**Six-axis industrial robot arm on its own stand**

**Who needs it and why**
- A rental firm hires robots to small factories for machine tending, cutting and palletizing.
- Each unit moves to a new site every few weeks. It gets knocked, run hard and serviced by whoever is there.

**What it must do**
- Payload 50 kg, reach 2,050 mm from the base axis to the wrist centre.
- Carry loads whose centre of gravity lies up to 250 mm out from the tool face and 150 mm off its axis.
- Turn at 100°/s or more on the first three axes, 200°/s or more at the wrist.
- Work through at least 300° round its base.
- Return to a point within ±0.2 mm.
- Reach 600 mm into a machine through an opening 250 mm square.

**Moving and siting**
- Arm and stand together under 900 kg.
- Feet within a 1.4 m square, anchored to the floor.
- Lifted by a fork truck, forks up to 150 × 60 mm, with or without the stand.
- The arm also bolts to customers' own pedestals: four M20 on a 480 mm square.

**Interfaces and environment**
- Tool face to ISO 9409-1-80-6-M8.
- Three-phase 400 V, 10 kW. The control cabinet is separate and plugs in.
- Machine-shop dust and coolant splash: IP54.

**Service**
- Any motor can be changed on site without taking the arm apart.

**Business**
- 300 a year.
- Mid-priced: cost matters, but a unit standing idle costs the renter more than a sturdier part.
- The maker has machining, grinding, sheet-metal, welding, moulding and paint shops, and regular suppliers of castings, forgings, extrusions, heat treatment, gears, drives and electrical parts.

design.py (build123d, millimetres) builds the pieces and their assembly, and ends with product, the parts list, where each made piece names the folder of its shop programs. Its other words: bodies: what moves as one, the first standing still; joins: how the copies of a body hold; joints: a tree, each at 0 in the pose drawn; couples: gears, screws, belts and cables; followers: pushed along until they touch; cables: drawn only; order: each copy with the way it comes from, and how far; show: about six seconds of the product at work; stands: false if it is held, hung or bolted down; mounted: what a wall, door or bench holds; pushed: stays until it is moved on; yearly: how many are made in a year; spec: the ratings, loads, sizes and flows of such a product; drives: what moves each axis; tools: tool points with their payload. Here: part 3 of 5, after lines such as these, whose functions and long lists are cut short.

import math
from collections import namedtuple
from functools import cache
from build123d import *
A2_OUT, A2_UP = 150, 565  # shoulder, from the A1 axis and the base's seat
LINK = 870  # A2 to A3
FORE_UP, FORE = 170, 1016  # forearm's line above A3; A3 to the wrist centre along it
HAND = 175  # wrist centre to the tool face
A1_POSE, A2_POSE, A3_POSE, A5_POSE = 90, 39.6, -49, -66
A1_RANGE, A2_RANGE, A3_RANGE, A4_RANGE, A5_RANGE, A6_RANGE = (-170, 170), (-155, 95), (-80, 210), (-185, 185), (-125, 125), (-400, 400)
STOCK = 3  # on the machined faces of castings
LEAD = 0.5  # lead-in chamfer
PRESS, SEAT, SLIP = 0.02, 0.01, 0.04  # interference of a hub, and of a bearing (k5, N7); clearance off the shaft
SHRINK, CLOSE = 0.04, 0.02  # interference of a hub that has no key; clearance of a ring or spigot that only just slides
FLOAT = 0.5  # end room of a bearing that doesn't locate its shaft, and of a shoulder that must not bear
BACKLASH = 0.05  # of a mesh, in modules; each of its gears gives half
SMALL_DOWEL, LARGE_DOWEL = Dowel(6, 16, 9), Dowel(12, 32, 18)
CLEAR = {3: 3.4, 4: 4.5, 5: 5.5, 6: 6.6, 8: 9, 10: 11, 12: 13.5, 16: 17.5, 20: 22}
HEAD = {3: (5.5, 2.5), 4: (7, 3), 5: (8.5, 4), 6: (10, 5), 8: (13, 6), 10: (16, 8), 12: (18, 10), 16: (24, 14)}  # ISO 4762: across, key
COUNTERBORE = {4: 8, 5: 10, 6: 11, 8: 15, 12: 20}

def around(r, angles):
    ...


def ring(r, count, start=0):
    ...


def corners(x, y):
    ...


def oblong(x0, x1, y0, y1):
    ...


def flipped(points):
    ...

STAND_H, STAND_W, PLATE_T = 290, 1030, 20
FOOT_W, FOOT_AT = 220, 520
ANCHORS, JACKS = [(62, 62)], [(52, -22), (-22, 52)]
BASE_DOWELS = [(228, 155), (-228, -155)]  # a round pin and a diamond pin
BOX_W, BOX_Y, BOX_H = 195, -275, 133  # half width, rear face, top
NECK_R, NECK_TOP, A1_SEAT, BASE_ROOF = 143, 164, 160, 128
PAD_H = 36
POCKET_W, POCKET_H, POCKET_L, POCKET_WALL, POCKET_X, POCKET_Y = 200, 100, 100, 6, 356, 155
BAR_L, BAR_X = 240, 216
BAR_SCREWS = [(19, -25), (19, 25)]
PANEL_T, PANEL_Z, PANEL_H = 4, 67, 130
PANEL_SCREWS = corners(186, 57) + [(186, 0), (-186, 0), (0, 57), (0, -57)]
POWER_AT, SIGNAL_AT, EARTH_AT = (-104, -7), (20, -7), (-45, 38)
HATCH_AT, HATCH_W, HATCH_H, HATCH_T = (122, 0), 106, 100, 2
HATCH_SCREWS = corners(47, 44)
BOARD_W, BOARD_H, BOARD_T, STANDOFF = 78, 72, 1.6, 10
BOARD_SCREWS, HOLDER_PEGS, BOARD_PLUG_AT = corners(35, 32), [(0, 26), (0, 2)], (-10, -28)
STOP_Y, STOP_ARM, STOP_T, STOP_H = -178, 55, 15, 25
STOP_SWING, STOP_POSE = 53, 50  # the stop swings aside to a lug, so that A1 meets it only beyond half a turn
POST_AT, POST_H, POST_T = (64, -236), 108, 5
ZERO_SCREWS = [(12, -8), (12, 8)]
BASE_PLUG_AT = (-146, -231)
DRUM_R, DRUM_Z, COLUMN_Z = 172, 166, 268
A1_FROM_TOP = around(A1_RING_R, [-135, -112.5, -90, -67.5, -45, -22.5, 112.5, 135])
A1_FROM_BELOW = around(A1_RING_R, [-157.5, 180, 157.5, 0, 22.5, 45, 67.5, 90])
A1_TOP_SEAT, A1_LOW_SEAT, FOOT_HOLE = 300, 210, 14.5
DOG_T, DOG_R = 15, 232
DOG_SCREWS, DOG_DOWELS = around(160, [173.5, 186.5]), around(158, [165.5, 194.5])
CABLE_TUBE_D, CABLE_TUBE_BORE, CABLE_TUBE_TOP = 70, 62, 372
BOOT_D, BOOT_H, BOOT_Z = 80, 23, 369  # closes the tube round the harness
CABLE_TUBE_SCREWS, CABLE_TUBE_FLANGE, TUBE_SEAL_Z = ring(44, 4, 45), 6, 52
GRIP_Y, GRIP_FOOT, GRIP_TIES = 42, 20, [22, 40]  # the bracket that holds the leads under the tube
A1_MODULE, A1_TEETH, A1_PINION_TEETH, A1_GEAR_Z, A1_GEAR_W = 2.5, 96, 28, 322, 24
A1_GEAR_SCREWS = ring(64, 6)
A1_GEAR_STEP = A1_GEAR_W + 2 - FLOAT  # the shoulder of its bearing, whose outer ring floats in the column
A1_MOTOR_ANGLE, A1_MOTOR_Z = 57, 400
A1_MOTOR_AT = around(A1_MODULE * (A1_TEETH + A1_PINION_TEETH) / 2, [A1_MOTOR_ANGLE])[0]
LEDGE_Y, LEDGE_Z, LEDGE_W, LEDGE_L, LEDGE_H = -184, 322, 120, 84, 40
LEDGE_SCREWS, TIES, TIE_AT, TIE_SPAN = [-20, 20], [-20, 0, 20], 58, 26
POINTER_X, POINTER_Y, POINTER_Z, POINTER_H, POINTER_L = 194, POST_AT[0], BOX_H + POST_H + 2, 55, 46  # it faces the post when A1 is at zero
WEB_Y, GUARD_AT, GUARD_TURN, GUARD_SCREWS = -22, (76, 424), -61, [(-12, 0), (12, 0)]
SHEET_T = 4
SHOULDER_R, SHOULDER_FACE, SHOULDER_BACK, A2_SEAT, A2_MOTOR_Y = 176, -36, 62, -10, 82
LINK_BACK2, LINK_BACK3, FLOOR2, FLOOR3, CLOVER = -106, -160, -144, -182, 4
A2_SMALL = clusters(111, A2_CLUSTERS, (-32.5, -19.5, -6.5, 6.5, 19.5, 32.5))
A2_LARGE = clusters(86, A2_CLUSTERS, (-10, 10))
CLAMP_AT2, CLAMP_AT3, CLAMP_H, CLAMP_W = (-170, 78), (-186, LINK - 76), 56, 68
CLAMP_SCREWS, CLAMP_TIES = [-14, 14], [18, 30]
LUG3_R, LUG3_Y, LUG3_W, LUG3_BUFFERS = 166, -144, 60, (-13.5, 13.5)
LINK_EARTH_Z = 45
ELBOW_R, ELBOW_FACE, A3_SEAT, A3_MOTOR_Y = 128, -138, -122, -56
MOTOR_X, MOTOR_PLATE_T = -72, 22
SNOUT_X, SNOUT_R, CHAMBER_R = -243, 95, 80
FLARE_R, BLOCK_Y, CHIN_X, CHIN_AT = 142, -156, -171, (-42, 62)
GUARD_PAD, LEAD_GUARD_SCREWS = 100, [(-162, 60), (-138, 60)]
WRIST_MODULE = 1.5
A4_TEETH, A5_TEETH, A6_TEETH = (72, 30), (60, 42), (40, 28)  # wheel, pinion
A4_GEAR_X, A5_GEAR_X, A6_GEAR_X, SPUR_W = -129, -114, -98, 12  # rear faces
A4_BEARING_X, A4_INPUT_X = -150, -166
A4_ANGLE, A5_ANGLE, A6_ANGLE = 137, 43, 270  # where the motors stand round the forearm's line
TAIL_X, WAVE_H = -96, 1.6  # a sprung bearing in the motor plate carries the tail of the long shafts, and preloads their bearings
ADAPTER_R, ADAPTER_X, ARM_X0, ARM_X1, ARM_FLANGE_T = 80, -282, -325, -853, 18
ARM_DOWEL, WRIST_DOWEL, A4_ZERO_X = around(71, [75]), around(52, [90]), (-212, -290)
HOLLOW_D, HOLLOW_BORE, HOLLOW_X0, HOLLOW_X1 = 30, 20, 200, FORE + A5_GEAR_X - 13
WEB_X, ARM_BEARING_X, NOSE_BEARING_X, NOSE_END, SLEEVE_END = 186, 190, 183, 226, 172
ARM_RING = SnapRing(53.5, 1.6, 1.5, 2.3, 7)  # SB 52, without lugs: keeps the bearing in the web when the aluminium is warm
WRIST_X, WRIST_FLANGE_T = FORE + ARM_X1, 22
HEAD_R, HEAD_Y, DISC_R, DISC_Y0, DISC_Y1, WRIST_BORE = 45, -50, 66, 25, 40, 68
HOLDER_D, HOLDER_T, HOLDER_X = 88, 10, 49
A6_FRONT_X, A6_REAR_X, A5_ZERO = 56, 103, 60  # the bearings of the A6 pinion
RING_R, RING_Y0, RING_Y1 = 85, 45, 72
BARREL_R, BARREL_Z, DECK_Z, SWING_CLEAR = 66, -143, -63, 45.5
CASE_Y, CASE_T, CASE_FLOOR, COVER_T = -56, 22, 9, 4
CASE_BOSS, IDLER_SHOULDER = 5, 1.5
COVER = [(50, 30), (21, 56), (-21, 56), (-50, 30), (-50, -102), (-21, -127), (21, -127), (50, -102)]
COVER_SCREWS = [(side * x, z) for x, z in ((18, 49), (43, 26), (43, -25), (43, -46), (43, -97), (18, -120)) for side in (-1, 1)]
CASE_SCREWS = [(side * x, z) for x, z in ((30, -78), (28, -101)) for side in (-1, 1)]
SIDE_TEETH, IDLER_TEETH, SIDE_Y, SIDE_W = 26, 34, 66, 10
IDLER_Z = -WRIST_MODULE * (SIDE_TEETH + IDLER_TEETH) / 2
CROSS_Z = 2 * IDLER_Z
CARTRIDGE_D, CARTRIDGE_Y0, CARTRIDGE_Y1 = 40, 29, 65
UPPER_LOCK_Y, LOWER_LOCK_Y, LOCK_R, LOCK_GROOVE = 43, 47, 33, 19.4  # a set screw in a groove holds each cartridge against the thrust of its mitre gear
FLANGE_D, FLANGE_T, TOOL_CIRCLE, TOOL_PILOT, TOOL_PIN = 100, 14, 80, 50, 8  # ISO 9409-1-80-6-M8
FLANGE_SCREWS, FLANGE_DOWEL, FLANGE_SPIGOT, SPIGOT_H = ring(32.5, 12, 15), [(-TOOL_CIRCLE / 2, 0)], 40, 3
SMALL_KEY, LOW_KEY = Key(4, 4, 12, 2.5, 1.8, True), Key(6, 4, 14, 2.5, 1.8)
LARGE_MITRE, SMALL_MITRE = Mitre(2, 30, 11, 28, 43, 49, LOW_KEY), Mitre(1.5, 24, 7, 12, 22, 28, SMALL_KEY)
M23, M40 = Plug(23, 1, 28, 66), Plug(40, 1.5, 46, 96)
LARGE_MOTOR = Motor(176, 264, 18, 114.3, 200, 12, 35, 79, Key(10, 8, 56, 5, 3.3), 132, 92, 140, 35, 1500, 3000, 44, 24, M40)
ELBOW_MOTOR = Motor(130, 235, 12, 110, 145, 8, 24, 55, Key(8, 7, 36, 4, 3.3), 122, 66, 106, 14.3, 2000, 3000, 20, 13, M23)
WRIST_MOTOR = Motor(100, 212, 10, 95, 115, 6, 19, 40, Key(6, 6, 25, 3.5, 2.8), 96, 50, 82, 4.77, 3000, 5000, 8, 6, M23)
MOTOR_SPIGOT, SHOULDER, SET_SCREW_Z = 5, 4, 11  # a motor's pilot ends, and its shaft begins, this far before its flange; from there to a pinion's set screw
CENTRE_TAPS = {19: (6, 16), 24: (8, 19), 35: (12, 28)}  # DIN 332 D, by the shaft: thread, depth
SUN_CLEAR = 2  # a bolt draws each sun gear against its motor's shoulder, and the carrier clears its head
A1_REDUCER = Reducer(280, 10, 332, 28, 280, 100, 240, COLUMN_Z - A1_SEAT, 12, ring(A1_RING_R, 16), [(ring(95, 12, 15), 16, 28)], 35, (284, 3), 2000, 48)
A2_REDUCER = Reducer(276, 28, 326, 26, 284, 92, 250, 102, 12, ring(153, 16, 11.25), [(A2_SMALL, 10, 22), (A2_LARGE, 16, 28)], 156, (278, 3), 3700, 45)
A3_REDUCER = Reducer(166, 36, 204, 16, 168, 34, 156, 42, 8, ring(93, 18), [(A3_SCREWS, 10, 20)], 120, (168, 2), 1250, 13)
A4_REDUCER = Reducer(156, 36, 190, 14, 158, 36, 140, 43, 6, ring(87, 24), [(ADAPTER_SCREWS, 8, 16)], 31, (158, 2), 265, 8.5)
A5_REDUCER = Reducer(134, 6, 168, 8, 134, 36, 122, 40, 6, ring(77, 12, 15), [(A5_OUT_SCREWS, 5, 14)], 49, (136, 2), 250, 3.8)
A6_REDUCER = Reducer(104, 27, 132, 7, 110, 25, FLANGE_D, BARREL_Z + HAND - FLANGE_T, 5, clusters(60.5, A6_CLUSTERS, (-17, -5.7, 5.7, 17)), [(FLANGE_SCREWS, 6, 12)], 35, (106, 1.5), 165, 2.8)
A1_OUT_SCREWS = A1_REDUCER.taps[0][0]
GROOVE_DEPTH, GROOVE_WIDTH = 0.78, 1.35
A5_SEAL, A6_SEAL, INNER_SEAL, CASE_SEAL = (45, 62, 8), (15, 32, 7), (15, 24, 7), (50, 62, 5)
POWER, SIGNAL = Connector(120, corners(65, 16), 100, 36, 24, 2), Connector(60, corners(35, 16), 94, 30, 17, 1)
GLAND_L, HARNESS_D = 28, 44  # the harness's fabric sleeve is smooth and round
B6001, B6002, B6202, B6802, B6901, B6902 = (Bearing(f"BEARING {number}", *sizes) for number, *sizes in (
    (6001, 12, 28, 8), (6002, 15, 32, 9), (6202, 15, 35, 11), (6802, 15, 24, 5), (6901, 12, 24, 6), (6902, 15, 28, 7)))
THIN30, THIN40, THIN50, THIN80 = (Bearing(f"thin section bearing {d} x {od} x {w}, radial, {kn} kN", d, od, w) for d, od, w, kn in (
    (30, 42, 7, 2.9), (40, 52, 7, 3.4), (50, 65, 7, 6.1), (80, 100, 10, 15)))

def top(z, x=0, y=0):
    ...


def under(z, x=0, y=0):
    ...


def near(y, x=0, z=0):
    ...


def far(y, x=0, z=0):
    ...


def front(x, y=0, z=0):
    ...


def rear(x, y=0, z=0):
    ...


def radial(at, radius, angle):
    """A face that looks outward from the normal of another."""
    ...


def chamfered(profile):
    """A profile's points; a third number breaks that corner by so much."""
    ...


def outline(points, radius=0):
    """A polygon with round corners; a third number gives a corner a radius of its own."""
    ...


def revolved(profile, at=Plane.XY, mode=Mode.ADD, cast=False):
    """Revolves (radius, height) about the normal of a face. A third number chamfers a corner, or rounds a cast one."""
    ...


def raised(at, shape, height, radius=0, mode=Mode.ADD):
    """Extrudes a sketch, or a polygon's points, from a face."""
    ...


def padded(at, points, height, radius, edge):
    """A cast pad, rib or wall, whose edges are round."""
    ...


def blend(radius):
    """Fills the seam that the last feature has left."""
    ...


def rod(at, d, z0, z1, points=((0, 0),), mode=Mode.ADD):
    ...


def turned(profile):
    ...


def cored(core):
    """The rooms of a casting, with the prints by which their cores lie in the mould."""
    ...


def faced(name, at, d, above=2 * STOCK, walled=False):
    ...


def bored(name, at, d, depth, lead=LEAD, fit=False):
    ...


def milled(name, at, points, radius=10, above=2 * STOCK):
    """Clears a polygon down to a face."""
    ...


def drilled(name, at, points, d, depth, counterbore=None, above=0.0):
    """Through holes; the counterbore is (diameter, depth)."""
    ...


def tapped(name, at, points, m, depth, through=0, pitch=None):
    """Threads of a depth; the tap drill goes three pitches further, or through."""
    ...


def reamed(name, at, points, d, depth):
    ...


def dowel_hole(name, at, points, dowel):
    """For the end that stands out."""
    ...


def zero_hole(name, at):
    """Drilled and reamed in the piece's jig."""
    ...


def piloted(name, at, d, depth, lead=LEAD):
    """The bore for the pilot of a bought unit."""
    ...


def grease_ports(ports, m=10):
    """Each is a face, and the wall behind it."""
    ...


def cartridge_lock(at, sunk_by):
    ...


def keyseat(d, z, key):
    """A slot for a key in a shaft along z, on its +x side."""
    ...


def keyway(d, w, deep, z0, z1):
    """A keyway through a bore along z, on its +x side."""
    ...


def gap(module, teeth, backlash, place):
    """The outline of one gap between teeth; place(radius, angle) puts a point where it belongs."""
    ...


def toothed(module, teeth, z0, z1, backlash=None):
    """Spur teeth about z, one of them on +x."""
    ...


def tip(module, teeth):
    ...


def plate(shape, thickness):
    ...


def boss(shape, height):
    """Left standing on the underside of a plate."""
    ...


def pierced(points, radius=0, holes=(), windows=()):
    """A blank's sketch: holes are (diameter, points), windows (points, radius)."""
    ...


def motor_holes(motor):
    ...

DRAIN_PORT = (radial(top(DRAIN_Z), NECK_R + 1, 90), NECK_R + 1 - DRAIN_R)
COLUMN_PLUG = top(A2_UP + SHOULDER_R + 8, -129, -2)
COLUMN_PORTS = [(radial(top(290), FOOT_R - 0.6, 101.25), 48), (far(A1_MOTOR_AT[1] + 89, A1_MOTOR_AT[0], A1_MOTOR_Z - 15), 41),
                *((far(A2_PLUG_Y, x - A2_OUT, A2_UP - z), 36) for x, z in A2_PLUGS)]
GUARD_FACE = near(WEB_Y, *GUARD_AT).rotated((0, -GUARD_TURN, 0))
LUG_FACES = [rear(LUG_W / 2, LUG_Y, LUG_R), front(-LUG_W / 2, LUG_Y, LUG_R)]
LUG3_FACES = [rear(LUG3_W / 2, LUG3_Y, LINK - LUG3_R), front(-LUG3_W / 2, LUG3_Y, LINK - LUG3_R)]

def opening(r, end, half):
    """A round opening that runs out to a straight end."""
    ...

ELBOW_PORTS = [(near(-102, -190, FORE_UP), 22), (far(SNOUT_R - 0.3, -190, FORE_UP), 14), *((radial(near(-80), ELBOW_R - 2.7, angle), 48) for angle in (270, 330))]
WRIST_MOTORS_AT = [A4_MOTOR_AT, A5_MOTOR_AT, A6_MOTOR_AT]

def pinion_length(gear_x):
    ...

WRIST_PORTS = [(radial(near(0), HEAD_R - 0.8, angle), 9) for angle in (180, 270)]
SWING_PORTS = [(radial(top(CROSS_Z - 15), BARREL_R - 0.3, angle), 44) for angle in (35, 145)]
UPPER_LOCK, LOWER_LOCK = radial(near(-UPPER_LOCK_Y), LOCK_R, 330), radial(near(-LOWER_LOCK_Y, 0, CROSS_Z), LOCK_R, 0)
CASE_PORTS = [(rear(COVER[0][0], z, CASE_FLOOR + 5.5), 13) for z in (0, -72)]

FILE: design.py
@cache
def swing_casting():
    """The tool points to -z."""
    with BuildPart() as part:
        # Barrel, roofed so that the neck swings past
        rod(top(0), 2 * BARREL_R, BARREL_Z - STOCK, DECK_Z)
        fall = math.radians(A5_RANGE[1] - 90)
        for side in (-1, 1):
            raised(near(70), [(0, -SWING_CLEAR / math.cos(fall)), (side * 90, -SWING_CLEAR / math.cos(fall) - 90 * math.tan(fall)), (side * 90, 0), (0, 0)], 140, mode=Mode.SUBTRACT)
        rod(far(0), 2 * DISC_R + 5, DISC_Y0 - 6, 70, mode=Mode.SUBTRACT)
        # Ring of the A5 reducer, its arm and zero lug
        revolved([(0, RING_Y0), (RING_R - 11, RING_Y0, 1.5), (RING_R - 10, RING_Y0 + 4, 2), (RING_R, RING_Y0 + 5.5, 5), (RING_R, RING_Y1 + STOCK), (0, RING_Y1 + STOCK)], far(0), cast=True)
        loft([near(y).location * outline([(-w, -34), (-low, -z), (low, -z), (w, -34)])
              for y, w, low, z in ((RING_Y0 + 2, 72, 46, 130), (RING_Y0 + 10, 77, 40, 128), (RING_Y1 - 1, 77, 30, 104))], ruled=True)
        padded(near(RING_Y1 - 4), [(-6, 80), (6, 80), (4, 97), (-4, 97)], 10, 2, 1.5)
        blend(3)
        # Seat of the gear case
        raised(near(-45), [(-41, -67), (41, -67), (47, -100), (21, -127), (-21, -127), (-47, -100)], -45 - CASE_Y + STOCK, 4)
        blend(3)
        with BuildPart(mode=Mode.SUBTRACT) as core:
            rod(far(0), A5_REDUCER.body - 2 * STOCK, RING_Y0 - 1, 90)
            revolved([(0, BARREL_Z - 20), (A6_REDUCER.pilot / 2 - STOCK, BARREL_Z - 20), (A6_REDUCER.pilot / 2 - STOCK - 1, -117), (24, -117, 2), (22, -96, 4), (0, -96)], cast=True)
        cored(core)
    return part.part


def make_swing_housing():
    with BuildPart() as part:
        add(swing_casting())
        faced("face of the barrel", under(BARREL_Z), 2 * BARREL_R + 6)
        piloted("pilot of the A6 reducer", under(BARREL_Z), A6_REDUCER.pilot, A6_REDUCER.pilot_l + 2)
        tapped("A6 reducer screws", under(BARREL_Z), A6_REDUCER.holes, 5, 14.5)
        faced("face of the ring", far(RING_Y1), 2 * RING_R + 6)
        piloted("seat of the A5 reducer", far(RING_Y1), A5_REDUCER.body, RING_Y1 - RING_Y0 + 1)
        tapped("A5 reducer screws", far(RING_Y1), A5_REDUCER.holes, 6, 17)
        milled("seat of the gear case", near(CASE_Y), [(-64, -55), (64, -55), (64, -92), (23, -128), (-23, -128), (-64, -92)], 9.5, 12)
        bored("seat of the cartridge", near(CASE_Y, 0, CROSS_Z), CARTRIDGE_D, 64)
        tapped("gear case screws", near(CASE_Y), CASE_SCREWS, 6, 13)
        cartridge_lock(LOWER_LOCK, 17)
        grease_ports(SWING_PORTS)
        zero_hole("A5", radial(near(RING_Y1 - 9), RING_R, A5_ZERO))
        zero_hole("A6", rear(BARREL_R, 0, BARREL_Z + 10))  # in line with the tool pin
    return part.part


def make_a5_cover():
    with BuildPart() as part:
        r, pilot = A5_REDUCER.flange / 2, A5_REDUCER.pilot / 2
        turned([(pilot, 0, LEAD), (r, 0, LEAD), (r, 8, 1.5), (69, 8), (58, 20), (0, 20), (0, 15), (55, 15), (pilot - 4, 7), (pilot, 7)])
        drilled("screws", top(8), A5_REDUCER.holes, CLEAR[6], 8)
    return part.part


def make_gear_case():
    with BuildPart() as part:
        plate(outline(COVER, 5), CASE_T)
        boss(opening(36, 13 - IDLER_Z, 19), CASE_BOSS)
        floor, collar = top(CASE_FLOOR), CARTRIDGE_Y1 - 2 + CASE_Y
        milled("gear room", floor, [(37, 22), (15, 42), (-15, 42), (-37, 22), (-37, -103), (-15, -114), (15, -114), (37, -103)], 7.5, CASE_T - CASE_FLOOR)
        bored("seat of the support bearing", floor, THIN50.outside - PRESS, THIN50.width + FLOAT)
        bored("seat of the lip seal", floor.offset(-THIN50.width - FLOAT), CASE_SEAL[1], CASE_SEAL[2] + 1 - FLOAT, 0.3)
        bored("way of the journal", top(1 - CASE_BOSS), CASE_SEAL[0] + 4, 1.5, 0)
        bored("seat of the lower cartridge's collar", top(CASE_FLOOR, 0, CROSS_Z), CARTRIDGE_D + 5, CASE_FLOOR - collar, 0)
        bored("pilot of the lower cartridge", top(collar, 0, CROSS_Z), CARTRIDGE_D + PRESS + CLOSE, collar + 1, 0.3)
        reamed("idler pin", floor, [(0, IDLER_Z)], B6001.bore, CASE_FLOOR + CASE_BOSS)
        grease_ports(CASE_PORTS, 8)
        drilled("screws", floor, CASE_SCREWS, CLEAR[6], CASE_FLOOR)
        tapped("cover screws", top(CASE_T), COVER_SCREWS, 5, 11)
    return part.part


def make_flat_cover():
    with BuildPart() as part:
        plate(pierced(COVER, 5, [(CLEAR[5], COVER_SCREWS)]), COVER_T)
    return part.part


def cartridge(lock_y, collar_d, collar_y, lead):
    """It is pressed in up to its collar, which sets the depth of the mitre gear. z is measured from the middle of the wrist."""
    with BuildPart() as part:
        r, seat, z0, z1 = (CARTRIDGE_D + PRESS) / 2, (B6901.outside - SEAT) / 2, CARTRIDGE_Y0, CARTRIDGE_Y1
        groove = [(r, lock_y - 3), (LOCK_GROOVE, lock_y - 3), (LOCK_GROOVE, lock_y + 3), (r, lock_y + 3)]
        turned([(seat, z0, 0.3), (r, z0, LEAD), *groove, (r, collar_y), (collar_d / 2, collar_y), (collar_d / 2, z1, lead), (seat, z1, 0.3),
                (seat, z1 - 7), (10.5, z1 - 7), (10.5, z0 + 6), (seat, z0 + 6)])
    return part.part


def make_cartridge():
    return cartridge(LOWER_LOCK_Y, CARTRIDGE_D + 4, CARTRIDGE_Y1 - 2, 0.3)


def make_journal_cartridge():  # its collar is the journal of the A5 support bearing and of the gear case's seal
    return cartridge(UPPER_LOCK_Y, THIN50.bore + 2 * SEAT, -HEAD_Y, 1)


def make_cross_shaft():
    with BuildPart() as part:
        r, shaft = tip(WRIST_MODULE, SIDE_TEETH), (B6901.bore + SEAT) / 2
        turned([(0, 14.5), (shaft, 14.5, LEAD), (shaft, CARTRIDGE_Y1 - 1), (7.8, CARTRIDGE_Y1 - 1), (7.8, SIDE_Y), (r, SIDE_Y, LEAD), (r, SIDE_Y + SIDE_W, LEAD), (0, SIDE_Y + SIDE_W)])
        keyseat(SMALL_MITRE.bore, key_place(SMALL_MITRE), SMALL_KEY)
        toothed(WRIST_MODULE, SIDE_TEETH, SIDE_Y, SIDE_Y + SIDE_W)
    return part.part


def make_idler_gear():
    with BuildPart() as part:
        r, seat = tip(WRIST_MODULE, IDLER_TEETH), (B6001.outside - SEAT) / 2
        turned([(12, 0), (r, 0, LEAD), (r, SIDE_W, LEAD), (seat, SIDE_W, LEAD), (seat, IDLER_SHOULDER), (12, IDLER_SHOULDER)])
        toothed(WRIST_MODULE, IDLER_TEETH, 0, SIDE_W)
    return part.part


def make_idler_pin():  # z = 0 is the floor of the gear case
    with BuildPart() as part:
        foot, r, seat = (B6001.bore + 0.03) / 2, (B6001.bore + SEAT) / 2, SIDE_Y + IDLER_SHOULDER + CASE_Y - CASE_FLOOR
        start, clip, end = -CASE_FLOOR - CASE_BOSS, seat + B6001.width, CASE_T - CASE_FLOOR - 0.2  # the cover keeps it in
        turned([(0, start), (foot, start, LEAD), (foot, 0), (7.8, 0), (7.8, seat), (r, seat), (r, clip), (5.75, clip),
                (5.75, clip + 1.1), (r, clip + 1.1), (r, end, 0.3), (0, end)])  # groove DIN 471
    return part.part


def make_tool_flange():
    with BuildPart() as part:
        spigot = (FLANGE_SPIGOT - CLOSE) / 2
        turned([(0, -SPIGOT_H), (spigot, -SPIGOT_H, LEAD), (spigot, 0), (FLANGE_D / 2, 0, LEAD), (FLANGE_D / 2, FLANGE_T, 1),
                (TOOL_PILOT / 2, FLANGE_T, LEAD), (TOOL_PILOT / 2, FLANGE_T - 7), (0, FLANGE_T - 7)])
        tapped("tool screws, ISO 9409-1-80-6-M8", top(FLANGE_T), ring(TOOL_CIRCLE / 2, 6, 30), 8, FLANGE_T, FLANGE_T)
        reamed("tool pin", top(FLANGE_T), [(TOOL_CIRCLE / 2, 0)], TOOL_PIN, FLANGE_T)
        drilled("A6 output screws", top(FLANGE_T), FLANGE_SCREWS, CLEAR[6], FLANGE_T, (COUNTERBORE[6], 7))
        dowel_hole("dowel", under(0), FLANGE_DOWEL, SMALL_DOWEL)
    return part.part


# ---------------------------------------------------------------- Bought: servo motors. z = 0 is the flange, the shaft points to +z


def motor_rooms(motor):
    """Where stator, brake and encoder begin and end."""
    return [(-round(a * motor.length), -round(b * motor.length)) for a, b in ((0.62, 0.12), (0.8, 0.66), (0.95, 0.84))]


def sockets(motor):
    """The sizes and the mouths of the power and the encoder socket."""
    return [(plug, (motor.frame / 2 + plug.body / 2 + 5, side * (plug.body / 2 + 2), plug.body + 14 - round(0.97 * motor.length))) for plug, side in ((motor.plug, 1), (M23, -1))]


@cache
def motor_case(motor):
    with BuildPart() as part:
        half, cap = motor.frame / 2, -round(0.88 * motor.length)
        notch = motor.circle / math.sqrt(8) - HEAD[motor.screw][0] / 2 - 2
        side = [(half, -notch + 2), (half, -0.62 * notch), (half - 3, -0.52 * notch), (half - 3, 0.52 * notch), (half, 0.62 * notch), (half, notch - 2), (notch + 1, notch + 1, 6)]
        ribbed = [(*tuple(Vector(x, y).rotate(Axis.Z, turn))[:2], *r) for turn in (0, 90, 180, 270) for x, y, *r in side]
        raised(under(0), pierced(corners(half, half), round(0.3 * half), [(CLEAR[motor.screw], motor_holes(motor))]), motor.flange)
        raised(under(-motor.flange), ribbed, -cap - motor.flange, 1.5)
        raised(under(cap), chamfered([(*p, motor.cap - 2 * notch + 8) for p in corners(motor.cap / 2, motor.cap / 2)]), motor.length + cap - 3, 3)
        rod(under(0), 7, motor.length - 3, motor.length, ring(motor.cap / 2 - 10, 4))
        pilot = (motor.pilot - CLOSE) / 2
        revolved([(0, 0), (pilot, 0), (pilot, MOTOR_SPIGOT, LEAD), (pilot - 6, MOTOR_SPIGOT), (pilot - 6, 3.5), (0, 3.5)])
        for plug, (x, y, z) in sockets(motor):
            box = plug.body / 2 - 1
            raised(rear(motor.cap / 2 - 4, y, z - 14 - box), corners(box, box), x + box + 4 - motor.cap / 2, 4)
            rod(top(z, x, y), plug.thread, -15, 0)
        (s0, s1), (b0, b1), (e0, e1) = motor_rooms(motor)
        r, neck = motor.stator / 2, motor.shaft / 2 + 2.55
        revolved([(0, 4), (neck, 4), (neck, s1), (r, s1), (r, s0), (neck, s0), (neck, b1), (r, b1), (r, b0), (neck, b0), (neck, e1), (29, e1), (29, e0), (0, e0)], mode=Mode.SUBTRACT)
    return part.part

def motor_stator(motor):
    with BuildPart() as part:
        (z0, z1), bore, r = motor_rooms(motor)[0], motor.gap / 2 + 0.5, motor.stator / 2
        revolved([(bore + 3, z0, 2), (r - 5, z0, 2), (r - 5, z0 + 12), (r, z0 + 12), (r, z1 - 12), (r - 5, z1 - 12), (r - 5, z1, 2),
                  (bore + 3, z1, 2), (bore + 3, z1 - 12), (bore, z1 - 12), (bore, z0 + 12), (bore + 3, z0 + 12)])
    return part.part


def motor_rotor(motor):
    with BuildPart() as part:
        (z0, z1), _, (tail, end) = motor_rooms(motor)
        shaft, neck, core, key = motor.shaft / 2, motor.shaft / 2 + 2.5, motor.gap / 2, motor.key
        revolved([(0, tail + 6), (5, tail + 6), (5, end + 1), (neck, end + 1), (neck, z0 + 12), (core, z0 + 12), (core, z1 - 12), (neck, z1 - 12),
                  (neck, SHOULDER), (shaft - 0.01, SHOULDER), (shaft - 0.01, motor.reach, 1), (0, motor.reach)])
        with BuildSketch(Plane((shaft - key.sunk, 0, motor.reach - 4 - key.length / 2), (0, 0, 1), (1, 0, 0))):
            SlotOverall(key.length, key.w - 0.02)
        extrude(amount=key.h)
        m, depth = CENTRE_TAPS[motor.shaft]
        rod(top(motor.reach), m, -depth, 0, mode=Mode.SUBTRACT)
    return part.part


def motor_brake(motor):
    with BuildPart() as part:
        (z0, z1), bore, r = motor_rooms(motor)[1], motor.shaft / 2 + 3, motor.stator / 2
        revolved([(bore, z0), (r, z0), (r, z1 - 9), (r - 8, z1 - 9), (r - 8, z1 - 4), (r, z1 - 4), (r, z1), (bore, z1)])
    return part.part


def motor_encoder(motor):
    with BuildPart() as part:
        z0, z1 = motor_rooms(motor)[2]
        revolved([(0, z0), (29, z0, 2), (29, z1), (5.1, z1), (5.1, z0 + 5), (0, z0 + 5)])
    return part.part


@cache
def motor_plug(plug):
    with BuildPart() as part:
        r, end = plug.body / 2, plug.length - 11
        revolved([(0, 0), (plug.thread / 2, 0), (plug.thread / 2, -11), (r, -11, 1), (r, 9, 1), (r - 2, 9), (r - 2, 14), (r - 1, 14),
                  (r - 1, end - 17), (0.7 * r, end - 11), (0.7 * r, end, 2), (0, end)])
    return part.part


# ---------------------------------------------------------------- Bought: cycloidal reducers


def races(unit):
    """The carrier's radius, and the sections of the two main bearings round it."""
    r, z0, z1 = round(0.425 * unit.pilot), 6 - unit.pilot_l, unit.face - max(depth for *_, depth in unit.taps) - 1
    w = round(0.18 * (z1 - z0))
    return r, [oblong(r - 0.3 * w, r + 0.3 * w, z, z + w) for z in (z0, z1 - w)]


def reducer_case(unit, jack_holes=(0, 180), lands=()):
    """lands: where the body is as wide as the flange, between the groups of screws."""
    with BuildPart() as part:
        (r, rings), (seal, cord) = races(unit), unit.oring
        pilot, body, lip = (unit.pilot - SLIP) / 2, (unit.body - SLIP) / 2, min(unit.body_l, unit.face) - 6
        wall, floor = seal / 2 + GROOVE_WIDTH * cord, GROOVE_DEPTH * cord
        groove = [(seal / 2, 0), (seal / 2, floor), (wall, floor), (wall, 0)]
        revolved([(r + 0.5, -unit.pilot_l), (pilot, -unit.pilot_l, LEAD), (pilot, 0), *groove, (unit.flange / 2, 0, LEAD), (unit.flange / 2, unit.flange_t, 1), (body, unit.flange_t),
                  (body, unit.body_l, 1), (unit.hub / 2 + 0.5, unit.body_l), (unit.hub / 2 + 0.5, lip - 0.5), (r + 0.5, lip - 0.5)])
        for middle in lands:
            revolve(Rot(0, 0, middle - 21) * Plane.XZ.location * outline(oblong(body - 1, unit.flange / 2 - 2, unit.flange_t, unit.body_l - 1)), Axis.Z, 42)
        for section in rings:
            revolved(section, mode=Mode.SUBTRACT)
        rod(top(0), CLEAR[unit.screw], 0, unit.flange_t, unit.holes, Mode.SUBTRACT)
        rod(top(0), 0.75 * unit.screw, unit.flange_t / 2, unit.flange_t, around(math.hypot(*unit.holes[0]), jack_holes), Mode.SUBTRACT)
    return part.part


def reducer_bearing(unit):
    with BuildPart() as part:
        (r0, z0), (r1, _), (_, z1), _ = races(unit)[1][0]
        revolved(oblong(r0 + 0.05, r1, 0, z1 - z0))
    return part.part


def reducer_output(unit, room, holes=()):
    """room: the profile of the input's bore; holes: (points, diameter, depth) in its face."""
    with BuildPart() as part:
        (r, rings), hub, lip = races(unit), (unit.hub - SLIP) / 2, min(unit.body_l, unit.face) - 6
        revolved([(0, 3 - unit.pilot_l), (r, 3 - unit.pilot_l), (r, lip), (hub, lip), (hub, unit.face, LEAD), (0, unit.face)])
        for section in (*rings, room):
            revolved(section, mode=Mode.SUBTRACT)
        for points, d, depth in (*unit.taps, *holes):
            rod(top(unit.face), d, -depth, 0, points, Mode.SUBTRACT)
    return part.part


def hollow_input(bore, sleeve, z1, flange, z0, seat, points, m):
    """A sleeve whose flange carries a centre gear."""
    with BuildPart() as part:
        revolved([(bore / 2, z0 + 4), (seat / 2, z0 + 4), (seat / 2, z0), (flange / 2, z0, LEAD), (flange / 2, z0 + 14),
                  (sleeve / 2 - 0.05, z0 + 14), (sleeve / 2 - 0.05, z1), (bore / 2, z1)])
        rod(top(z0), m, 0, 12, points, Mode.SUBTRACT)
    return part.part


def keyed_input(motor, d, z0, z1):
    """A sun gear that is keyed and bolted on a motor's shaft."""
    with BuildPart() as part:
        hole = CLEAR[CENTRE_TAPS[motor.shaft][0]] / 2
        revolved([(motor.shaft / 2, z0, LEAD), (d / 2 - 0.05, z0, LEAD), (d / 2 - 0.05, z1, 1), (hole, z1), (hole, -9), (motor.shaft / 2, -9)])
        keyway(motor.shaft, motor.key.w, motor.key.hub, z0, -9)
    return part.part


def sun_room(motor, d, z0, z1):
    """In the carrier, for a sun gear and the head of its bolt."""
    return oblong(0, d / 2, z0, z1 + CENTRE_TAPS[motor.shaft][0] + SUN_CLEAR)


def stub_input(d, z0, z1, mitre, apex):
    """A crank shaft, located by its collar, whose stub carries a mitre gear."""
    with BuildPart() as part:
        way = math.copysign(1, z1 - z0)
        stub, end = (mitre.bore + PRESS) / 2, z1 + way * (mitre.face + 7)
        revolved([(0, z0), (d / 2 + 4, z0), (d / 2 + 4, z0 + way * 8), (d / 2 - 0.05, z0 + way * 8), (d / 2 - 0.05, z1), (stub, z1), (stub, end, LEAD), (0, end)])
        keyseat(mitre.bore, apex - way * key_place(mitre), mitre.key)
    return part.part


# ---------------------------------------------------------------- Bought: gears, bearings and seals


def key_place(mitre):
    return mitre.back - (mitre.key.length + mitre.key.w / 2) / 2


@cache
def mitre_gear(mitre):
    """The apex is the origin; one tooth and the keyway lie on +x."""
    with BuildPart() as part:
        m, pitch, c = mitre.module, mitre.module * mitre.teeth / 2, math.sqrt(0.5)
        toe = 1 - mitre.face * c / pitch
        tips, roots = (pitch + m * c, pitch - m * c), (pitch - 1.75 * m * c, pitch + 1.75 * m * c)
        revolved([(mitre.bore / 2, toe * roots[1]), [toe * v for v in roots], [toe * v for v in tips], tips, roots,
                  (mitre.hub / 2, roots[1] + 2), (mitre.hub / 2, mitre.back, 0.3), (mitre.bore / 2, mitre.back, 0.3)])

        def on_back_cone(size):
            return lambda r, a: Vector(pitch + (out := (r * math.cos(a) - pitch / c) * c), r * math.sin(a), pitch - out) * size

        cutter = Solid.make_loft([gap(m, mitre.teeth / c, BACKLASH * m, on_back_cone(size)) for size in (toe - 0.05, 1.05)], ruled=True)
        add([cutter.moved(Rot(0, 0, (k + 0.5) * 360 / mitre.teeth)) for k in range(mitre.teeth)], mode=Mode.SUBTRACT)
        keyway(mitre.bore, mitre.key.w, mitre.key.hub, 0, mitre.back)
    return part.part


def parallel_key(key):
    with BuildPart() as part:
        with BuildSketch():
            Rectangle(key.length, key.w) if key.square else SlotOverall(key.length, key.w)
        extrude(amount=key.h)
        chamfer(part.edges().group_by(Axis.Z)[0] + part.edges().group_by(Axis.Z)[-1], 0.2)
    return part.part


@cache
def bearing_ring(bearing, outer):
    with BuildPart() as part:
        r0, r1, w = bearing.bore / 2, bearing.outside / 2, bearing.width
        if "thin" in bearing.name:  # with its raceway, and the balls in the outer ring
            mid, ball = (r0 + r1) / 2, (r1 - r0) / 4
            revolved([(mid + 0.6 * ball, 0), (r1, 0, 0.3), (r1, w, 0.3), (mid + 0.6 * ball, w)] if outer else [(r0, 0, 0.3), (mid - 0.6 * ball, 0), (mid - 0.6 * ball, w), (r0, w, 0.3)])
            with Locations((0, 0, w / 2)):
                Torus(mid, ball if outer else ball + 0.05, mode=Mode.ADD if outer else Mode.SUBTRACT)
        else:
            revolved([(r0 + 0.36 * (r1 - r0), 0), (r1, 0, 0.3), (r1, w, 0.3), (r0 + 0.36 * (r1 - r0), w)] if outer else oblong(r0, r0 + 0.32 * (r1 - r0), 0, w))
    return part.part


def lip_seal(d, outside, w):
    """The open side faces the grease at +z."""
    with BuildPart() as part:
        r, h = d / 2, (outside - d) / 2
        case = [(0.93, 0), (1, 0.1), (1, 0.9), (0.93, 1), (0.76, 1), (0.72, 0.95), (0.72, 0.28)]
        lip = [(0.3, 0.28), (0.25, 0.42), (0.3, 0.56), (0.36, 0.8), (0.3, 0.95), (0.23, 0.95), (0, 0.72), (0.2, 0.28), (0.22, 0)]
        revolved([(r + a * h, b * w) for a, b in case] + [(r + a * w, b * w) for a, b in lip])
    return part.part


def o_ring(bore, cord):
    with BuildPart() as part:
        Torus((bore + cord) / 2, cord / 2)
    return part.part


def washer(bore, outside, thick):
    with BuildPart() as part:
        revolved(oblong(bore / 2, outside / 2, 0, thick))
    return part.part


def make_wave_washer():  # at its working height; 3 high when free
    with BuildPart() as part:
        wave = (WAVE_H - 0.4) / 2
        rims = [Edge.make_spline([(*around(r, [a])[0], wave * (1 + math.cos(math.radians(3 * a)))) for a in range(0, 360, 10)], periodic=True) for r in (13.2, 15.8)]
        extrude(Face.make_surface_from_curves(*rims), amount=0.4, dir=(0, 0, 1))
    return part.part


def make_harness_boot():
    with BuildPart() as part:
        r, neck = BOOT_D / 2, HARNESS_D / 2
        revolved([(r - 3, 0), (r, 0), (r, 8), (neck + 2.5, BOOT_H - 4), (neck + 2.5, BOOT_H), (neck, BOOT_H), (neck, BOOT_H - 6), (r - 3, 6.5)])
    return part.part


def make_circlip():  # DIN 471, 12 x 1
    with BuildPart() as part:
        with BuildSketch():
            with Locations((0, 0.36)):
                Circle(7.2)
            with Locations((0, -6.2)):
                RectangleRounded(10, 5, 1.2)
            Circle(5.75, mode=Mode.SUBTRACT)
            Rectangle(3.3, 12, align=(Align.CENTER, Align.MAX), mode=Mode.SUBTRACT)
            with Locations((-3.4, -6.8), (3.4, -6.8)):
                Circle(0.85, mode=Mode.SUBTRACT)
        extrude(amount=1)
    return part.part


def make_snap_ring():  # as it lies in its groove
    with BuildPart() as part:
        with BuildSketch():
            Circle(ARM_RING.groove / 2)
            Circle(ARM_RING.groove / 2 - ARM_RING.wide, mode=Mode.SUBTRACT)
            Rectangle(ARM_RING.gap, ARM_RING.groove, align=(Align.CENTER, Align.MAX), mode=Mode.SUBTRACT)
        extrude(amount=ARM_RING.thick)
    return part.part


# ---------------------------------------------------------------- Bought: fasteners and fittings


def hexagon(flats):
    return ring(flats / math.sqrt(3), 6)


@cache
def cap_screw(m, length):
    with BuildPart() as part:
        head, key = HEAD[m]
        revolved([(0, -length), (m / 2, -length, min(0.6, 0.12 * m)), (m / 2, 0), (head / 2, 0), (head / 2, m, 0.09 * m), (0, m)])
        raised(under(m), hexagon(key), 0.55 * m, mode=Mode.SUBTRACT)
    return part.part


@cache
def dowel_pin(dowel, diamond=False):
    """z = 0 is the end with the lead."""
    with BuildPart() as part:
        r, lead = dowel.d / 2, 0.2 * dowel.d
        revolved([(0, 0), (r - lead * math.tan(math.radians(15)), 0), (r, lead), (r, dowel.length, 0.08 * dowel.d), (0, dowel.length)], cast=True)
        for side in (-1, 1) if diamond else ():
            raised(top(dowel.seated), [(side * x, y) for x, y in ((r / 3, r), (2 * r / 3, 0), (r / 3, -r), (r + 1, -r), (r + 1, r))], dowel.length, mode=Mode.SUBTRACT)
    return part.part


def set_screw(m, length):
    with BuildPart() as part:
        revolved([(0, -length), (m / 2, -length, 0.6), (m / 2, 0), (0, 0)])
        raised(under(0), hexagon(m / 2), m / 2, mode=Mode.SUBTRACT)
    return part.part


def hexagon_head(m, high):
    raised(Plane.XY, hexagon(1.5 * m), high)
    revolved([(0, 0), (0.75 * m, 0), (m, 0.2 * m), (m, high - 0.2 * m), (0.75 * m, high), (0, high)], mode=Mode.INTERSECT)


def hexagon_bolt(m, length):
    with BuildPart() as part:
        hexagon_head(m, 0.625 * m)
        revolved([(0, -length), (m / 2, -length, 0.6), (m / 2, 0), (0, 0)])
    return part.part


def hexagon_nut(m, high):
    with BuildPart() as part:
        hexagon_head(m, high)
        rod(top(0), m, 0, high, mode=Mode.SUBTRACT)
    return part.part


def taper_plug(m):  # DIN 906, pitch 1
    with BuildPart() as part:
        revolved([(0, -8), (m / 2, -8, 0.6), (m / 2, 0, 0.6), (0, 0)])
        raised(under(0), hexagon(m / 2), 4, mode=Mode.SUBTRACT)
    return part.part


@cache
def stop_buffer(buffer):
    with BuildPart() as part:
        revolved([(0, -buffer.stud), (buffer.m / 2, -buffer.stud, 0.6), (buffer.m / 2, 0), (buffer.d / 2, 0), (buffer.d / 2, buffer.h, 1.5), (0, buffer.h)])
    return part.part


def make_hole_plug():
    with BuildPart() as part:
        revolved([(0, 0), (9.7, 0), (9.7, -10), (10.45, -10), (11.4, -PANEL_T - 0.8), (10.95, -PANEL_T), (10.95, 0), (13.25, 0), (13.25, 1.2), (0, 1.5)])
        with Locations((0, 0, -5.5)), PolarLocations(11, 6):
            Box(6, 2, 9.2, mode=Mode.SUBTRACT)
    return part.part


def make_cable_tie():
    """Drawn round the harness and through two slots of a bracket, whose face is y = 0."""
    with BuildPart() as part:
        with BuildSketch():
            for grow, mode in ((1.3, Mode.ADD), (0, Mode.SUBTRACT)):
                with Locations((0, HARNESS_D / 2)):
                    Circle(HARNESS_D / 2 + grow, mode=mode)
                add(outline(oblong(-TIE_SPAN / 2 + 2 - grow, TIE_SPAN / 2 - 2 + grow, -SHEET_T - grow, HARNESS_D / 2)), mode=mode)
            with Locations((0, HARNESS_D + 3)):
                RectangleRounded(8, 5.6, 1)
        extrude(amount=2.4, both=True)
    return part.part


def make_earth_terminal():
    with BuildPart() as part:
        raised(Plane.XY, pierced([(-4.75, -4.75), (9, -2.8, 0), (9, 2.8, 0), (-4.75, 4.75)], 3, [(4.3, [(0, 0)])]), 1)
        rod(rear(8.3, 0, 3.35), 6.7, 0, 13.5)
    return part.part


def connector_housing(connector):
    """Bulkhead housing with its insert and locking levers."""
    with BuildPart() as part:
        half = connector.w / 2
        raised(Plane.XY, pierced(corners(half + 10, 22.5), 4, [(CLEAR[4], connector.holes)]), 4)
        raised(top(4), corners(half, 21.5), 23, 5)
        raised(under(0), corners(half - 8, 16), 14, 2)
        if connector.levers == 2:
            for side in (-1, 1):
                for y in (25, -21.5):
                    raised(near(y), [(side * x, z) for x, z in ((half - 24, 10), (half - 6, 8), (half + 16, 24), (half + 16, 34), (half - 8, 42), (half - 22, 40))], 3.5, 2)
                raised(near(22), oblong(side * (half + 11), side * (half + 16), 25, 33), 44, 1.5)
                rod(near(0, side * (half - 15), 15), 7, -27, 27)
        else:
            for x in (half + 0.1, -half - 1.4):
                raised(rear(x), [(-6, 9), (8, 9), (30, 26), (30, 40), (20, 40), (-6, 34)], 1.3, 3)
            raised(rear(-half - 1), oblong(22.5, 30, 26, 40), connector.w + 2, 3)
            rod(rear(0, 0, 15), 7, -half - 2.5, half + 2.5)
    return part.part


def connector_hood(connector):
    with BuildPart() as part:
        loft([top(z).location * outline(corners(half, 21.4), 5) for z, half in ((27, connector.w / 2), (connector.length - 6, connector.w / 2 - 6))], ruled=True)
        fillet(part.faces().sort_by(Axis.Z)[-1].edges(), 3)
        rod(top(connector.length), connector.gland + 4, -6, 0)
    return part.part


def connector_gland(connector):
    with BuildPart() as part:
        r = connector.gland / 2
        revolved([(connector.cable / 2, 0), (r - 2, 0), (r - 2, GLAND_L - 4), (connector.cable / 2 + 1, GLAND_L), (connector.cable / 2, GLAND_L)])
        for z, high in ((0, 5), (10, 11)):
            raised(top(z), pierced(hexagon(connector.gland), 2, [(connector.cable, [(0, 0)])]), high)
    return part.part

# ---------------------------------------------------------------- Where the pieces lie

FLOOR = Rot(0, 0, 90)
BASE = FLOOR * Pos(0, 0, STAND_H)
SHOULDER_AT = BASE * Pos(-A2_OUT, 0, A2_UP)
ARM = SHOULDER_AT * Rot(0, A2_POSE, 0)
ELBOW = ARM * Pos(0, 0, LINK) * Rot(0, A3_POSE, 0)
FOREARM = ELBOW * Pos(0, 0, FORE_UP)
WRIST = FOREARM * Pos(-FORE, 0, 0)
SWING = WRIST * Rot(0, 90 + A5_POSE, 0)


def on(frame, face, turn=0):
    return frame * face.location * Rot(0, 0, turn)


def each(frame, face, points):
    return [on(frame, face) * Pos(*point) for point in points]


def meshing(phase, toward, teeth, mate):
    """Where a tooth of the mating gear points, which lies toward an angle."""
    return toward + 180 + 180 / mate - (phase - toward) * teeth / mate


QUARTERS = [FLOOR * Rot(0, 0, turn) for turn in (0, 90, 180, 270)]
FEET = [on(quarter, top(0, FOOT_AT, FOOT_AT)) for quarter in QUARTERS]
JACK_PLACES = [foot * Pos(*JACKS[k // 2]) for k, foot in enumerate(FEET)]
BARS = [on(BASE, top(PAD_H, sx * BAR_X, sy * POCKET_Y), 90 - 90 * sx) for sx, sy in corners(1, 1)]
PANEL = on(BASE, near(BOX_Y - PANEL_T, 0, PANEL_Z))
POWER_PLACE, SIGNAL_PLACE, HATCH = (PANEL * Pos(*at) for at in (POWER_AT, SIGNAL_AT, HATCH_AT))
BOARD = on(HATCH, under(HATCH_T - STANDOFF))
STOP = on(BASE, top(BOX_H + 0.2, 0, STOP_Y), STOP_POSE)
POST = on(BASE, top(BOX_H, *POST_AT), -90)
POINTER = on(BASE, rear(POINTER_X, POINTER_Y, POINTER_Z + POINTER_H), -90)
LEDGES = [on(BASE, near(LEDGE_Y, 0, LEDGE_Z - LEDGE_H), 90), on(ELBOW, front(CHIN_X, CHIN_AT[0], CHIN_AT[1] - LEDGE_H), 90)]
GUARD, LEAD_GUARD = on(BASE, GUARD_FACE), on(FOREARM, top(GUARD_PAD))
BUFFERS = [on(ARM, face) for face in LUG_FACES]
ELBOW_BUFFERS = [at for face in LUG3_FACES for at in each(ARM, face, [(0, z) for z in LUG3_BUFFERS])]
EARTHS = [on(PANEL, under(-PANEL_T, *EARTH_AT)), on(ARM, near(FLOOR2, 0, LINK_EARTH_Z), -90)]
ADAPTER, FLANGE = on(FOREARM, front(ADAPTER_X)), on(SWING, under(FLANGE_T - HAND))
BASE_PINS = [on(BASE, top(-LARGE_DOWEL.seated, x, y), math.degrees(math.atan2(y, x))) for x, y in BASE_DOWELS]
SMALL_DOWELS = [*each(ADAPTER, top(ADAPTER_X - ARM_X0), ARM_DOWEL), *each(FOREARM, front(ARM_X1), WRIST_DOWEL)]
CLAMPS = [on(ARM, near(y, 0, z), turn) * Pos(10 - CLAMP_W / 2, 0) for (y, z), turn in ((CLAMP_AT2, 0), (CLAMP_AT3, 180))]
GRIP = on(BASE, under(BASE_ROOF - CABLE_TUBE_FLANGE, 0, GRIP_Y), 90)
TIE_PLACES = [*(on(LEDGES[k], far(y, LEDGE_H - k * SHEET_T, TIE_AT), 180 * k - 90) for k in (0, 1) for y in TIES),
              *(on(at, far(y, CLAMP_W / 2 - 10, CLAMP_H - SHEET_T)) for at in CLAMPS for y in CLAMP_TIES),
              *(on(GRIP, top(z, GRIP_FOOT + 2 * SHEET_T), -90) for z in GRIP_TIES)]
GREASE_PLUGS = [on(BASE, top(BOX_H + 2, *BASE_PLUG_AT)), on(BASE, COLUMN_PLUG),
                *(on(frame, at) for frame, ports in ((BASE, COLUMN_PORTS), (ELBOW, ELBOW_PORTS), (WRIST, WRIST_PORTS), (SWING, SWING_PORTS), (BASE, [DRAIN_PORT])) for at, _ in ports)]
LOCKS = [on(WRIST, UPPER_LOCK), on(SWING, LOWER_LOCK)]

# Reducers, and the motors with the turn of their sockets
A1, A2, A3 = on(BASE, under(COLUMN_Z)), on(SHOULDER_AT, near(A2_SEAT)), on(ELBOW, near(A3_SEAT))
A4, A5, A6 = on(FOREARM, front(SNOUT_X)), on(SWING, near(RING_Y1 + A5_REDUCER.flange_t)), on(SWING, under(BARREL_Z))
A2_OUTPUT, A3_OUTPUT, A5_OUTPUT = on(ARM, near(A2_SEAT)), on(ARM, near(A3_SEAT, 0, LINK)), on(WRIST, near(RING_Y1 + A5_REDUCER.flange_t))
REDUCERS = {"A1": (A1_REDUCER, A1), "A2": (A2_REDUCER, A2), "A3": (A3_REDUCER, A3), "A4": (A4_REDUCER, A4), "A5": (A5_REDUCER, A5), "A6": (A6_REDUCER, A6)}
LARGE_MOTORS = [on(BASE, under(A1_MOTOR_Z, *A1_MOTOR_AT)), on(SHOULDER_AT, near(A2_MOTOR_Y), -90)]
ELBOW_MOTORS = [on(ELBOW, near(A3_MOTOR_Y), -90)]
WRIST_MOTORS = [on(FOREARM, front(MOTOR_X, -y, z), turn) for (y, z), turn in zip(WRIST_MOTORS_AT, (90, 90, 180))]
MOTORS = {"Large": (LARGE_MOTOR, LARGE_MOTORS), "Elbow": (ELBOW_MOTOR, ELBOW_MOTORS), "Wrist": (WRIST_MOTOR, WRIST_MOTORS)}
PLUGS = [at * Pos(*mouth) for motor, places in MOTORS.values() for at in places for _, mouth in sockets(motor)]

# Rotors and gears, turned so that the teeth mesh
LARGE_ROTORS = [LARGE_MOTORS[0] * Rot(0, 0, -meshing(0, A1_MOTOR_ANGLE, A1_TEETH, A1_PINION_TEETH)), LARGE_MOTORS[1]]
WRIST_ROTORS = [on(FOREARM, front(MOTOR_X, -y, z), meshing(0, angle, *teeth))
                for (y, z), angle, teeth in zip(WRIST_MOTORS_AT, (A4_ANGLE, A5_ANGLE, A6_ANGLE), (A4_TEETH, A5_TEETH, A6_TEETH))]
A1_PINION, A4_PINION, A5_PINION, A6_PINION = (rotor * Pos(0, 0, SHOULDER) for rotor in (LARGE_ROTORS[0], *WRIST_ROTORS))
SHAFTS = on(WRIST, rear(0), 180)
A5_MITRE = on(WRIST, far(0), 180 / LARGE_MITRE.teeth)
A5_INPUT = A5_OUTPUT * Rot(0, 0, -180 / LARGE_MITRE.teeth)
UPPER_PHASE = 180 / SMALL_MITRE.teeth + 90 + A5_POSE
IDLER_PHASE = meshing(UPPER_PHASE, -90, SIDE_TEETH, IDLER_TEETH)
LOWER_PHASE = meshing(IDLER_PHASE, -90, IDLER_TEETH, SIDE_TEETH)
UPPER, LOWER = on(SWING, near(0), UPPER_PHASE), on(SWING, near(0, 0, CROSS_Z), LOWER_PHASE)
IDLER = on(SWING, near(-SIDE_Y, 0, IDLER_Z), IDLER_PHASE)
A6_MITRE, A6_INPUT = (on(SWING, under(z), 180 / SMALL_MITRE.teeth - LOWER_PHASE) for z in (CROSS_Z, BARREL_Z))
SMALL_MITRES = [SHAFTS, UPPER, LOWER, A6_MITRE]
CASE = on(SWING, near(CASE_Y))
CASE_PLUGS = [on(CASE, at) for at, _ in CASE_PORTS]
PINION_ENDS = [at * Pos(0, 0, pinion_length(x)) for at, x in ((A4_PINION, A4_GEAR_X), (A5_PINION, A5_GEAR_X))]


def lifted(at, *heights):
    return [at * Pos(0, 0, z) for z in heights]


def sealing(at, bore, cord):
    """An O-ring in the groove that lies over a place."""
    return at * Pos(0, 0, GROOVE_DEPTH * cord / 2) * o_ring(bore, cord)


def keyed(at, d, z, key):
    return on(at, rear(d / 2 - key.sunk, 0, z), 90)


# Bearings: type, places, then piece and body of the outer ring, and of the inner ring
CARTRIDGE_SEATS = (CARTRIDGE_Y0, CARTRIDGE_Y1 - 1 - B6901.width)
BEARINGS = {
    "Centre gear bearing": (THIN80, lifted(BASE, A1_GEAR_Z + A1_GEAR_STEP), ("Column-1", "column"), ("A1 centre gear-1", "A1 input")),
    "Hollow shaft bearing": (THIN30, [on(FOREARM, front(A4_BEARING_X))], ("A4 centre gear-1", "A4 input"), ("A5 hollow shaft-1", "A5 shaft")),
    "Inner shaft bearing": (B6202, [on(FOREARM, front(A5_GEAR_X))], ("A5 shaft gear-1", "A5 shaft"), ("A6 inner shaft-1", "A6 shaft")),
    "Tail bearing": (B6002, [on(FOREARM, rear(TAIL_X))], ("Elbow housing-1", "elbow"), ("A6 inner shaft-1", "A6 shaft")),
    "Forearm bearing": (THIN40, lifted(SHAFTS, ARM_BEARING_X), ("Forearm tube-1", "forearm"), ("Hollow shaft nose-1", "A5 shaft")),
    "Nose bearing": (B6802, lifted(SHAFTS, NOSE_BEARING_X), ("Hollow shaft nose-1", "A5 shaft"), ("A6 inner shaft-1", "A6 shaft")),
    "A5 pinion bearing": (THIN40, lifted(SHAFTS, HOLDER_X, 100), ("Bearing holder-1", "forearm"), ("A5 pinion shaft-1", "A5 shaft")),
    "A6 front bearing": (B6902, lifted(SHAFTS, A6_FRONT_X), ("A5 pinion shaft-1", "A5 shaft"), ("A6 pinion shaft-1", "A6 shaft")),
    "A6 rear bearing": (B6002, lifted(SHAFTS, A6_REAR_X), ("A5 pinion shaft-1", "A5 shaft"), ("A6 pinion shaft-1", "A6 shaft")),
    "A5 support bearing": (THIN50, lifted(CASE, CASE_FLOOR - THIN50.width), ("Gear case-1", "swing"), ("Journal cartridge-1", "forearm")),
    "Upper cross bearing": (B6901, lifted(UPPER, *CARTRIDGE_SEATS), ("Journal cartridge-1", "forearm"), ("Cross shaft-1", "upper cross shaft")),
    "Lower cross bearing": (B6901, lifted(LOWER, *CARTRIDGE_SEATS), ("Cartridge-1", "swing"), ("Cross shaft-2", "lower cross shaft")),
    "Idler bearing": (B6001, lifted(IDLER, IDLER_SHOULDER), ("Idler gear-1", "idler"), ("Idler pin-1", "swing")),
}

# Lip seals: sizes, place, and the piece and body that hold them
SEALS = {
    "Cable tube seal": ((CABLE_TUBE_D, 90, 10), on(BASE, under(BOOT_Z)), "Column", "column"),
    "Hollow shaft seal": ((HOLLOW_D, 47, 7), on(FOREARM, rear(ARM_X0 - 3)), "Forearm adapter", "forearm"),
    "Inner shaft seal": (INNER_SEAL, on(WRIST, rear(NOSE_BEARING_X - INNER_SEAL[2] - 1)), "Hollow shaft nose", "A5 shaft"),
    "A5 pinion seal": (A5_SEAL, on(WRIST, front(WRIST_X + 3)), "Bearing holder", "forearm"),
    "A6 pinion seal": (A6_SEAL, on(WRIST, front(A6_REAR_X + B6002.width + A6_SEAL[2] + 1)), "A5 pinion shaft", "A5 shaft"),
    "Gear case seal": (CASE_SEAL, CASE * Pos(0, 0, 1 - CASE_BOSS), "Gear case", "swing"),
}

# Socket cap screws, class 12.9. Where they bear on aluminium or go into it, they are tightened as class 8.8: M5 5.5, M6 9.5, M8 23 N m.
# Thread, length, body, whether the last coat of the link covers their heads, places
Screws = namedtuple("Screws", "m length body painted places")
SCREWS = {
    "Fork pocket screw": Screws(12, 35, "base", False, [at for bar in BARS for at in each(bar, top(PLATE_T), BAR_SCREWS)]),
    "Connector plate screw": Screws(5, 10, "base", False, each(PANEL, top(0), PANEL_SCREWS)),
    "Connector screw": Screws(4, 8, "base", False, each(POWER_PLACE, top(4), POWER.holes) + each(SIGNAL_PLACE, top(4), SIGNAL.holes)),
    "Earth screw": Screws(4, 6, "base", False, lifted(EARTHS[0], 1.5)),
    "Battery cover screw": Screws(4, 6, "base", False, each(HATCH, top(HATCH_T), HATCH_SCREWS)),
    "Board screw": Screws(3, 6, "base", False, each(BOARD, top(BOARD_T), BOARD_SCREWS)),
    "Zero post screw": Screws(5, 12, "base", False, each(POST, top(POST_T), ZERO_SCREWS)),
    "A1 output screw": Screws(16, 55, "base", False, each(BASE, under(BASE_ROOF), A1_OUT_SCREWS)),
    "Cable tube screw": Screws(6, 20, "base", False, [on(BASE, under(BASE_ROOF - CABLE_TUBE_FLANGE - SHEET_T * (y < 0), x, -y)) for x, y in CABLE_TUBE_SCREWS]),
    "Column screw": Screws(12, 80, "column", True, each(BASE, top(A1_TOP_SEAT), A1_FROM_TOP)),
    "Drum screw": Screws(12, 80, "column", False, each(BASE, under(A1_LOW_SEAT), flipped(A1_FROM_BELOW))),

    "Dog screw": Screws(8, 20, "column", False, each(BASE, under(DRUM_Z - DOG_T + 8), DOG_SCREWS)),
    "A1 gear screw": Screws(8, 25, "A1 input", False, each(BASE, top(A1_GEAR_Z + A1_GEAR_W - 9), A1_GEAR_SCREWS)),
    "A1 motor screw": Screws(12, 35, "column", False, each(LARGE_MOTORS[0], under(-LARGE_MOTOR.flange), motor_holes(LARGE_MOTOR))),
    "A2 motor screw": Screws(12, 35, "column", False, each(LARGE_MOTORS[1], under(-LARGE_MOTOR.flange), motor_holes(LARGE_MOTOR))),
    "A2 reducer screw": Screws(12, 45, "column", True, each(A2, top(A2_REDUCER.flange_t), A2_REDUCER.holes)),
    "Foot ledge screw": Screws(6, 12, "column", True, each(LEDGES[0], top(SHEET_T), [(LEDGE_H - 28, y) for y in LEDGE_SCREWS])),
    "Zero pointer screw": Screws(5, 12, "column", True, each(POINTER, top(SHEET_T), ZERO_SCREWS)),
    "Harness guard screw": Screws(6, 12, "column", True, each(GUARD, top(SHEET_T), GUARD_SCREWS)),
    "Link earth screw": Screws(4, 8, "link arm", False, lifted(EARTHS[1], 1.5)),
    "A2 outer screw": Screws(10, 50, "link arm", True, each(ARM, near(FLOOR2), A2_SMALL)),
    "A2 inner screw": Screws(16, 55, "link arm", True, each(ARM, near(FLOOR2), A2_LARGE)),
